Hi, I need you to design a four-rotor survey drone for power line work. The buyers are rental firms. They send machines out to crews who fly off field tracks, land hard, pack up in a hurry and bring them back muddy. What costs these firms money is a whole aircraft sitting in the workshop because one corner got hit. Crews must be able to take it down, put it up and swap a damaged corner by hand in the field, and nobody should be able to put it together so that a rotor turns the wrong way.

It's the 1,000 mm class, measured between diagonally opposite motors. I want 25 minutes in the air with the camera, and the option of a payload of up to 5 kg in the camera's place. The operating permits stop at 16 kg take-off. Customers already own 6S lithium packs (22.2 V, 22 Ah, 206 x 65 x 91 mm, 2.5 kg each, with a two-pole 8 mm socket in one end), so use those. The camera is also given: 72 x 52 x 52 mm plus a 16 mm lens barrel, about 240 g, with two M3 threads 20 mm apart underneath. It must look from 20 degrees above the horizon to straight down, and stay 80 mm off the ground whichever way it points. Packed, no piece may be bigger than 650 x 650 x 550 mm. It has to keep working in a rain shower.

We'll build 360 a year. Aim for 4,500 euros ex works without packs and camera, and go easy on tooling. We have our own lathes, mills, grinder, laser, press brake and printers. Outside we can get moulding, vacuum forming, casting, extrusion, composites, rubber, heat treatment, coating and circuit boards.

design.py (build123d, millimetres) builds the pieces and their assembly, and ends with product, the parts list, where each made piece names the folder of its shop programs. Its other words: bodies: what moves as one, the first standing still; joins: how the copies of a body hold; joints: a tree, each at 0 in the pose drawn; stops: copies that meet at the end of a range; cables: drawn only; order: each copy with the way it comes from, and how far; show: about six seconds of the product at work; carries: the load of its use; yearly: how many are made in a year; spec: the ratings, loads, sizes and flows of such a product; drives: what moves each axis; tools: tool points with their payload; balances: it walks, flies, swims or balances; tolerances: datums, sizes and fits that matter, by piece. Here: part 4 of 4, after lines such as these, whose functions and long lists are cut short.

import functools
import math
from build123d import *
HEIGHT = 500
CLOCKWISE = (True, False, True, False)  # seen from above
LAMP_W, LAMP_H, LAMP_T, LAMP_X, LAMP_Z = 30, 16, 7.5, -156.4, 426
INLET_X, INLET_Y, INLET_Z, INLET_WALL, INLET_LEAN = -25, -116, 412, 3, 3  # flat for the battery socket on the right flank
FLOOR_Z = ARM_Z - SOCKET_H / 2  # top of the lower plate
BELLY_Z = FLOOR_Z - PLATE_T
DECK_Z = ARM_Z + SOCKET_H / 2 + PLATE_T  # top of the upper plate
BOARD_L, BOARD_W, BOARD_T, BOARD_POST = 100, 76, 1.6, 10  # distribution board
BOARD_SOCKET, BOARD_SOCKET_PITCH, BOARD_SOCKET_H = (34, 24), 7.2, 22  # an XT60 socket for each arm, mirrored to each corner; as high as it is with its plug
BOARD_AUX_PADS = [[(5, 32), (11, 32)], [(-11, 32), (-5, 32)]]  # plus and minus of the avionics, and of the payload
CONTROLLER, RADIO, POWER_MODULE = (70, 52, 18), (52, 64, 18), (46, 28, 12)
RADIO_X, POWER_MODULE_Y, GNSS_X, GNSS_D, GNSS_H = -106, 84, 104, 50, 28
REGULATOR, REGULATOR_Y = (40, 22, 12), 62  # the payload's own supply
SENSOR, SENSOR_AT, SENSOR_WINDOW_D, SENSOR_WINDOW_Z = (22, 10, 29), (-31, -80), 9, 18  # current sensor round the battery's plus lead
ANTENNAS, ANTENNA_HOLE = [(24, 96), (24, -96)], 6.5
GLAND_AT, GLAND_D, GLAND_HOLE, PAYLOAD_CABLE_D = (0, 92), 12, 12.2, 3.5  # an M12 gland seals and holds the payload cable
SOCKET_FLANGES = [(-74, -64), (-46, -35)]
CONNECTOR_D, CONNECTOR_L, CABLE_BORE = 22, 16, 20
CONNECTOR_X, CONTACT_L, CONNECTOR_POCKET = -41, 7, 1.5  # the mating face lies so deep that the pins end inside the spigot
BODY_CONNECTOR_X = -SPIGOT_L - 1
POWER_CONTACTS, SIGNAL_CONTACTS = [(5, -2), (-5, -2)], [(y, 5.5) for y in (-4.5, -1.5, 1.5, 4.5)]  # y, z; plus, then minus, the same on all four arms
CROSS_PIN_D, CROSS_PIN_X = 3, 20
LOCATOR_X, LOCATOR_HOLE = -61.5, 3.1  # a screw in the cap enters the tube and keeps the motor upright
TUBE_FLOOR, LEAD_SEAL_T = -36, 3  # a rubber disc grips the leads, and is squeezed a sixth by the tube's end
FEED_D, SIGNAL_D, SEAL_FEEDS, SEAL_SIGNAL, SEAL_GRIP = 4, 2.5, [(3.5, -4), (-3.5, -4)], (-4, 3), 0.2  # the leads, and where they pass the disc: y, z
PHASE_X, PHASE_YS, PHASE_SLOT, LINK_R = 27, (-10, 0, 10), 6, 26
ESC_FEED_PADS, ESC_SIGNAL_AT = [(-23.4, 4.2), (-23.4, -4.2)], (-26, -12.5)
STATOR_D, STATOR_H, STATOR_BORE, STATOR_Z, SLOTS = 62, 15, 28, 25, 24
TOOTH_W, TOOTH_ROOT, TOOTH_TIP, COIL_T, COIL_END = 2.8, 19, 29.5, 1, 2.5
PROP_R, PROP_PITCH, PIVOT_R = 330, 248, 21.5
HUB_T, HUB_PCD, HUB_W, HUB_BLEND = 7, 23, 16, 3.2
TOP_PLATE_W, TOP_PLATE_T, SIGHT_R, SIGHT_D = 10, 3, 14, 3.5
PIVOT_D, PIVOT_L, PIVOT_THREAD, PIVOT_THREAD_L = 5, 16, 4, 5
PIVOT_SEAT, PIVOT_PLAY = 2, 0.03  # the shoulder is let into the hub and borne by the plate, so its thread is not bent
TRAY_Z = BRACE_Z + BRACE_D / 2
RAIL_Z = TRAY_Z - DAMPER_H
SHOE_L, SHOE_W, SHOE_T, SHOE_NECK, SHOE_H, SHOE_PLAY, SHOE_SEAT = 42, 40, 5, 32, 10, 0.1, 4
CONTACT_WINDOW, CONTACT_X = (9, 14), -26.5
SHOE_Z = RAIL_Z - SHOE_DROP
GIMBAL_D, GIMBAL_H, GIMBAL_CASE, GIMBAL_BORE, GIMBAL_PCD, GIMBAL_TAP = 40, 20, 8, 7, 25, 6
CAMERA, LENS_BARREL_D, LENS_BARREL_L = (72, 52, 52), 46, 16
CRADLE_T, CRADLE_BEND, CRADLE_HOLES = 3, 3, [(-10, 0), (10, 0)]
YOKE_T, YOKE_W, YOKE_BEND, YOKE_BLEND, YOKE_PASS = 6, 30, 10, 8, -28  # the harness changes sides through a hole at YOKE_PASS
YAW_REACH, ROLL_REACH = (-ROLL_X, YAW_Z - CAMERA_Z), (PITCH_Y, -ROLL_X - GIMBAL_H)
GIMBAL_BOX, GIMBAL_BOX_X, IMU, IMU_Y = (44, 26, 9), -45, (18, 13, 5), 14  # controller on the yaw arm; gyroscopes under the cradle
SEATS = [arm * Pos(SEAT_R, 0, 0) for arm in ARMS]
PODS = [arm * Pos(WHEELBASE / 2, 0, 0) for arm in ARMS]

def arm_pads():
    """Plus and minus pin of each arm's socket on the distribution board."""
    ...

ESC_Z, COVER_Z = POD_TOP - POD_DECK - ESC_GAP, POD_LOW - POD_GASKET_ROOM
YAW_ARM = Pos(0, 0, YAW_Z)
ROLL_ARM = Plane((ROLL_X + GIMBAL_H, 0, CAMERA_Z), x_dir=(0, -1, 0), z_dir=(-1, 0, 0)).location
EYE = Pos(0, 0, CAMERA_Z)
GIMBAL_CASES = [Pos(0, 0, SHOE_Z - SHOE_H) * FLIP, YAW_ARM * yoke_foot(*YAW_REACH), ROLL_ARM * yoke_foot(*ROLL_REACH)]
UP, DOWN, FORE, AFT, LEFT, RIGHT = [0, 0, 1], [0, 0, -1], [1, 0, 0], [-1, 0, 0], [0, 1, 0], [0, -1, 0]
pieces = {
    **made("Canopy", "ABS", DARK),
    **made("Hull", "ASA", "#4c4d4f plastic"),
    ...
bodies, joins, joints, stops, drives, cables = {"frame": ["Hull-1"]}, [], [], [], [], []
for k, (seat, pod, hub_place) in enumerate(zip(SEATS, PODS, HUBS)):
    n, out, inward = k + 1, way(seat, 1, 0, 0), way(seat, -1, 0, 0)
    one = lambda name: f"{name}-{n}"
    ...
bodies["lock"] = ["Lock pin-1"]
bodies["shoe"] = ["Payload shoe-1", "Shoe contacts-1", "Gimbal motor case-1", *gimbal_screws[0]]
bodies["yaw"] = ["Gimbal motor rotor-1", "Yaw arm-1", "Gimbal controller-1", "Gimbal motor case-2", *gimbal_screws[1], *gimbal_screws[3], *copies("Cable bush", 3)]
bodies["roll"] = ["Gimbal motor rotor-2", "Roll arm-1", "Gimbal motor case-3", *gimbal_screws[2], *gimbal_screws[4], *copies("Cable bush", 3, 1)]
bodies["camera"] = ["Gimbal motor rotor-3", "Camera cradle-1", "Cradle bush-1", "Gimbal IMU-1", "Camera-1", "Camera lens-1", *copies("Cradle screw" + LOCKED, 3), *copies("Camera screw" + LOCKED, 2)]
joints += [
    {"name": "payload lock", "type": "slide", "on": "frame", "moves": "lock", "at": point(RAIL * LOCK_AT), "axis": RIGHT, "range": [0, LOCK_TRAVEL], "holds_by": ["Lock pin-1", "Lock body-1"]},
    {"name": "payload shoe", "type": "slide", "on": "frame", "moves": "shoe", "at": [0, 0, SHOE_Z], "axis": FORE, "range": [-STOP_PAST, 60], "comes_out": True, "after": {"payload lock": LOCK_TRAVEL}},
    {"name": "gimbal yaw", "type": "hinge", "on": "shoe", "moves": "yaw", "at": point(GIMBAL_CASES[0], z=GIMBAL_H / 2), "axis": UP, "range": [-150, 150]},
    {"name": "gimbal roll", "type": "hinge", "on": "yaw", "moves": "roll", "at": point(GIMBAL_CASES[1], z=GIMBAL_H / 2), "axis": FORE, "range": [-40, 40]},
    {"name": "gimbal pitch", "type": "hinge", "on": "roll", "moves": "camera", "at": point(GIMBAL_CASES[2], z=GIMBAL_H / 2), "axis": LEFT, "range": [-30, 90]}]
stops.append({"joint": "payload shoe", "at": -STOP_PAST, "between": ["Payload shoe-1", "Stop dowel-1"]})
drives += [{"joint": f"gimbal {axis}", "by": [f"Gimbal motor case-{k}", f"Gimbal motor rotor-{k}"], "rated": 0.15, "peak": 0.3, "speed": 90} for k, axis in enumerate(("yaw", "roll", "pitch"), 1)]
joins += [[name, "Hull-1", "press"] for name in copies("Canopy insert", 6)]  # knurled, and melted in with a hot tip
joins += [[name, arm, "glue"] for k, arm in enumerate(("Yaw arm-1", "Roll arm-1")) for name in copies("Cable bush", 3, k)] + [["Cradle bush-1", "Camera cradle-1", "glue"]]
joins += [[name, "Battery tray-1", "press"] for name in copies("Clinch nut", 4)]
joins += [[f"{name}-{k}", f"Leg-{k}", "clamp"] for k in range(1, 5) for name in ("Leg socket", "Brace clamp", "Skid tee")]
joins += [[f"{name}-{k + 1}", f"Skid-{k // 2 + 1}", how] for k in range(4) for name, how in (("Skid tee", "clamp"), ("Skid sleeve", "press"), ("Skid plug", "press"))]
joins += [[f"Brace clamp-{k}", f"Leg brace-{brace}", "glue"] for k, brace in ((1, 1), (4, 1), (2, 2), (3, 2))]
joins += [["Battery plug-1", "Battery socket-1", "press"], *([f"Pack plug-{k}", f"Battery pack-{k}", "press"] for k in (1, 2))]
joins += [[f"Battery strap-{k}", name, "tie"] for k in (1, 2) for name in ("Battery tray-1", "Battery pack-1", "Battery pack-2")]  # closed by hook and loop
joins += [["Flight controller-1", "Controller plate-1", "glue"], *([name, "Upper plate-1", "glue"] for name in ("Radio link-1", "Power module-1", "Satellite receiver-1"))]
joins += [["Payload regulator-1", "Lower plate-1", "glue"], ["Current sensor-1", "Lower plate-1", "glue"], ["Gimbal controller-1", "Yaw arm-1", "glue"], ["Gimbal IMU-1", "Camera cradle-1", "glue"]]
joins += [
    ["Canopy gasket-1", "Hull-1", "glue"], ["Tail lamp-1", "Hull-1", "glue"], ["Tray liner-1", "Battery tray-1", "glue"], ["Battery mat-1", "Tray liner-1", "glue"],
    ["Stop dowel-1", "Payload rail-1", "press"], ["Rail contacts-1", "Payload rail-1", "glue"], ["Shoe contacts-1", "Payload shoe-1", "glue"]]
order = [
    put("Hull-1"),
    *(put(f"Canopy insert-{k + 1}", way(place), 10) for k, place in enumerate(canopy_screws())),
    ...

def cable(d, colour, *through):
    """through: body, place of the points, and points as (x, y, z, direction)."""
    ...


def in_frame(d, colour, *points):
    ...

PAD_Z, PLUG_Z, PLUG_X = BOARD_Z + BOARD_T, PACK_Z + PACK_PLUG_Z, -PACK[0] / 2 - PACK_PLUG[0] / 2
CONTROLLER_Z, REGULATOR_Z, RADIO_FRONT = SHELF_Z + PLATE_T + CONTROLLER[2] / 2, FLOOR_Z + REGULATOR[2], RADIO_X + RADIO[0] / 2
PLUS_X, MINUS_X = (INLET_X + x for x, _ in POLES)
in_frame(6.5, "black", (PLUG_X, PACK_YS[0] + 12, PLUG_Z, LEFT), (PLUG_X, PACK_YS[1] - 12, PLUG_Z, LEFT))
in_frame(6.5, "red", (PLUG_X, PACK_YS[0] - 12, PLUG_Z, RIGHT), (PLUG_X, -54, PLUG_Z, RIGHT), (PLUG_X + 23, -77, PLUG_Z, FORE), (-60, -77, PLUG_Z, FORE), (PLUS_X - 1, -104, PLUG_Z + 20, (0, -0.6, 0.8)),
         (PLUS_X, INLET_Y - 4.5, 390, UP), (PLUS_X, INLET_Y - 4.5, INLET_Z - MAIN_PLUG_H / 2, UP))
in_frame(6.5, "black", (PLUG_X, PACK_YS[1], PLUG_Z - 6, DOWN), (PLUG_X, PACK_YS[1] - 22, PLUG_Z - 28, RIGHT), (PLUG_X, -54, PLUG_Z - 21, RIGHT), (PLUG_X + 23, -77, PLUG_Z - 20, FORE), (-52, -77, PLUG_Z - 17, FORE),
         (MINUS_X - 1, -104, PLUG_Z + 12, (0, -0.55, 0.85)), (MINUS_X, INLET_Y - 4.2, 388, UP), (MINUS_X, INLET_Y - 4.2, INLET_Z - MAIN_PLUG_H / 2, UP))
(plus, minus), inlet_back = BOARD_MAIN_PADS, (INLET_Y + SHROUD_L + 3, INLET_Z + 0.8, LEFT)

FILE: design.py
in_frame(6.5, "red", (PLUS_X, *inlet_back), (*SENSOR_AT, FLOOR_Z + SENSOR_WINDOW_Z, (0.08, 1, 0.08)), (plus[0] - 10, plus[1] - 18, PAD_Z + 19, (0.55, 1, 0)), (*plus, PAD_Z, DOWN))
in_frame(6.5, "black", (MINUS_X, *inlet_back), (MINUS_X + 6, SENSOR_AT[1], INLET_Z + 5, (0.5, 1, 0.35)), (minus[0] - 8, minus[1] - 20, PAD_Z + 20, (0.4, 1, 0)), (*minus, PAD_Z, DOWN))
# the XT60 plugs on the arms' feeds are not drawn
for k, (seat, pod, pads) in enumerate(zip(SEATS, PODS, arm_pads())):
    body, sx, sy = f"arm {k + 1}", math.copysign(1, pads[0][0]), math.copysign(1, pads[0][1])
    back, front, rear, signal_z = BODY_CONNECTOR_X - CONNECTOR_L, CONNECTOR_X + CONNECTOR_L, SOCKET_FLANGES[0][0], SIGNAL_CONTACTS[0][1]
    for (x, y), contact, hole, feed, colour in zip(pads, POWER_CONTACTS, SEAL_FEEDS, ESC_FEED_PADS, ("red", "black")):
        top = PAD_Z + BOARD_SOCKET_H
        cable(FEED_D, colour, ("frame", seat, [(back, *contact, AFT), (rear, *contact, AFT)]), ("frame", Location(), [(x + 8 * sx, y + 9 * sy, top + 10, (-sx, -1.2 * sy, 0)), (x, y, top - 2, DOWN), (x, y, PAD_Z, DOWN)]))
        cable(FEED_D, colour, (body, seat, [(front, *contact, FORE), (CROSS_PIN_X, *contact, FORE)]), (body, pod, [(LOCATOR_X, *hole, FORE), (TUBE_FLOOR, *hole, FORE), (*feed, ESC_Z - BOARD_T, UP)]))
    cable(SIGNAL_D, "grey", (body, seat, [(front, 0, signal_z, FORE), (CROSS_PIN_X, -5, 4, FORE)]), (body, pod, [(LOCATOR_X, *SEAL_SIGNAL, FORE), (TUBE_FLOOR, *SEAL_SIGNAL, FORE), (*ESC_SIGNAL_AT, ESC_Z - BOARD_T, (0.1, -0.75, 0.65))]))
    cable(SIGNAL_D, "grey", ("frame", seat, [(back, 0, signal_z, AFT), (rear, 0, signal_z, AFT)]), ("frame", Location(), [(56 * sx, 36 * sy, 440, (0, -0.5 * sy, 1)), (CONTROLLER[0] / 2 * sx, 18 * sy, CONTROLLER_Z, (-sx, 0, 0))]))
    for y, colour in zip(PHASE_YS, ("red", "yellow", "blue")):
        cable(2.4, colour, (body, pod, [(LINK_R, y, STATOR_Z - COIL_END, DOWN), (PHASE_X, y, ESC_Z, DOWN)]))
for (x, y), (u, v), colour in zip(*BOARD_AUX_PADS, ("red", "black")):
    in_frame(1.8, colour, (x, y, PAD_Z, UP), (x, y + 12, DECK_Z + 4, (0, 1, 0.3)), (x, POWER_MODULE_Y - POWER_MODULE[1] / 2, DECK_Z + 5, LEFT))
    in_frame(1.8, colour, (u, v, PAD_Z, UP), (u, v + 11, PAD_Z + 11, LEFT), (u, v + 22, REGULATOR_Z, DOWN))
in_frame(3, "black", (10, POWER_MODULE_Y - 6, DECK_Z + POWER_MODULE[2], UP), (10, 62, CONTROLLER_Z + 3, RIGHT), (10, CONTROLLER[1] / 2, CONTROLLER_Z, RIGHT))
in_frame(3, "black", (-POWER_MODULE[0] / 2, POWER_MODULE_Y, DECK_Z + 7, AFT), (-55, POWER_MODULE_Y - 4, DECK_Z + 8, (-1, -0.3, 0)), (RADIO_X + 14, RADIO[1] / 2, DECK_Z + 9, RIGHT))
in_frame(3, "grey", (RADIO_FRONT, 6, DECK_Z + 12, FORE), (-CONTROLLER[0] / 2, 6, CONTROLLER_Z, FORE))
in_frame(3, "black", (GNSS_X - GNSS_D / 2, 0, DECK_Z + GNSS_H - 10, AFT), (CONTROLLER[0] / 2, 0, CONTROLLER_Z, AFT))
in_frame(2, "black", (-CONTROLLER[0] / 2, -4, CONTROLLER_Z, AFT), (-54, -4, DECK_Z + 2, DOWN), (-72, -3, LAMP_Z, AFT), (LAMP_X + 8, 0, LAMP_Z, AFT))
in_frame(2, "grey", (*SENSOR_AT, FLOOR_Z + SENSOR[2], UP), (-18, -60, CONTROLLER_Z, LEFT), (-18, -CONTROLLER[1] / 2, CONTROLLER_Z, LEFT))
for x, y in ANTENNAS:
    side = math.copysign(1, y)
    in_frame(2, "black", (RADIO_FRONT, 20 * side, DECK_Z + 8, FORE), (-52, 16 * side, DECK_Z + 2, (1, -0.1 * side, -0.3)), (-16, 34 * side, 434, (0.5, side, -0.1)), (x - 12, y - 12 * side, 424, (1, side, -0.5)), (x, y, BELLY_Z + 9, DOWN))
in_frame(3, "grey", (RADIO_FRONT, 11, DECK_Z + 6, FORE), (-44, 11, DECK_Z - 4, (1, 0, -0.3)), (-18, 34, 427, (0.1, 1, -0.15)), (-16, REGULATOR_Y, REGULATOR_Z, DOWN))
in_frame(PAYLOAD_CABLE_D, "black", (0, GLAND_AT[1] - 24, REGULATOR_Z, UP), (0, GLAND_AT[1] - 12, REGULATOR_Z + 12, LEFT), (*GLAND_AT, REGULATOR_Z, DOWN), (*GLAND_AT, 370, DOWN), (*GLAND_AT, TRAY_Z + 14, DOWN),
         (0, GLAND_AT[1] - 18, TRAY_Z - 4, RIGHT), (0, 20, TRAY_Z - 4, RIGHT), (CONTACT_X + CONTACT_WINDOW[0] / 2, 0, RAIL_Z + 7, (-1, 0, -0.3)))


def under_yoke(y):
    """From a hollow shaft along an arm's inner face, and out through its hole."""
    return [(0, y, -YOKE_T, DOWN), (-7, y, -YOKE_T - 6, AFT), (YOKE_PASS + 7, y, -YOKE_T - 6, AFT), (YOKE_PASS, y, -YOKE_T, UP), (YOKE_PASS, y, 0, UP)]


def round_yoke(y, along, down):
    """Round the outside of its bend, and into the next motor from behind."""
    back = -along - YOKE_T
    return [(YOKE_BEND - along, y, 3, AFT), (back - 4, y, -YOKE_T - YOKE_BEND, DOWN), (back - 6, y, 7 - down, DOWN), (back, y, -down, FORE), (-along, y, -down, FORE)]


# the gimbal's harness goes from each motor's driver on to the next, through the hollow shafts and along the arms;
# its two supply cores are drawn, and the fine bus and video cores beside them are not
for colour, y in (("red", 0.8), ("black", -0.8)):
    driver_in, driver_out = [(GIMBAL_BORE / 2 - 0.5, y, 4, (0.5, 0, 1))], [(0.5 - GIMBAL_BORE / 2, y, 4, (0.5, 0, 1)), (0, y, GIMBAL_CASE + 3, UP)]
    cable(1.4, colour, ("shoe", GIMBAL_CASES[0], [(0, y, 0, UP), *driver_in]))
    cable(1.4, colour, ("shoe", GIMBAL_CASES[0], driver_out), ("yaw", YAW_ARM, under_yoke(-y)))
    cable(1.4, colour, ("yaw", YAW_ARM, [(GIMBAL_BOX_X - GIMBAL_BOX[0] / 2, y, 3, AFT), *round_yoke(y, *YAW_REACH)]), ("yaw", GIMBAL_CASES[1], driver_in))
    cable(1.4, colour, ("yaw", GIMBAL_CASES[1], driver_out), ("roll", ROLL_ARM, [*under_yoke(y), (YOKE_PASS - 5, y, 4.5, AFT), *round_yoke(y, *ROLL_REACH)]), ("roll", GIMBAL_CASES[2], driver_in))
    cable(1.4, colour, ("roll", GIMBAL_CASES[2], driver_out), ("camera", EYE, [(y, CAMERA[1] / 2, 0, RIGHT)]))
cable(1.6, "grey", ("camera", EYE, [(-IMU[0] / 2, IMU_Y, -CAMERA[2] / 2 - CRADLE_T - IMU[2] / 2, AFT), (-GIMBAL_D / 2, IMU_Y, -CAMERA[2] / 2 - CRADLE_T - IMU[2] / 2, AFT), (-GIMBAL_D / 2 - 6, IMU_Y, -CAMERA[2] / 2, UP)]))


def spin(turns):
    return {f"rotor {k + 1}": (-360 if clockwise else 360) * turns for k, clockwise in enumerate(CLOCKWISE)}

product = {
    "name": "Industrial quadrotor survey drone",
    "yearly": 360,  # 30 sets a month
    "pieces": pieces,
    "bodies": bodies,
    "joins": joins,
    "joints": joints,
    "stops": stops,
    "drives": drives,
    "tools": [{"on": "Payload shoe-1", "at": [0, 0, SHOE_Z - SHOE_H], "payload_kg": 5}],
    "balances": True,
    "cables": cables,
    "order": order,
    "carries": [{"on": ["Payload shoe-1"], "newtons": 50}],
    # each pivot's shoulder passes the plate and enters the hub: the seats are milled in one set-up, and the plate is reamed in a jig
    "tolerances": {name: {"features": [{"at": [x, 0, z], "d": PIVOT_D + PIVOT_PLAY, "position": zone} for x in (-PIVOT_R, PIVOT_R)]}
                   for name, z, zone in (("Propeller hub", HUB_T - PIVOT_SEAT / 2, 0.03), ("Hub plate", TOP_PLATE_T / 2, 0.05))},
    "show": [
        {"move": spin(1), "seconds": 1},
        {"move": {**spin(4), "gimbal pitch": 60}, "seconds": 1.2, "steady": True},
        {"move": {**spin(7), "gimbal yaw": 80, "gimbal roll": 20}, "seconds": 1.2, "steady": True},
        {"move": {**spin(11), "gimbal yaw": -80, "gimbal roll": -20, "gimbal pitch": 90}, "seconds": 1.6, "steady": True},
        {"move": {**spin(14), "gimbal yaw": 0, "gimbal roll": 0, "gimbal pitch": 0}, "seconds": 1.2, "steady": True},
    ],
    "spec": {"grams": 13250, "size": [None, None, HEIGHT], "volts": 44.4, "watts": 1800, "run_hours": 0.42, "use": "outdoor"},
}
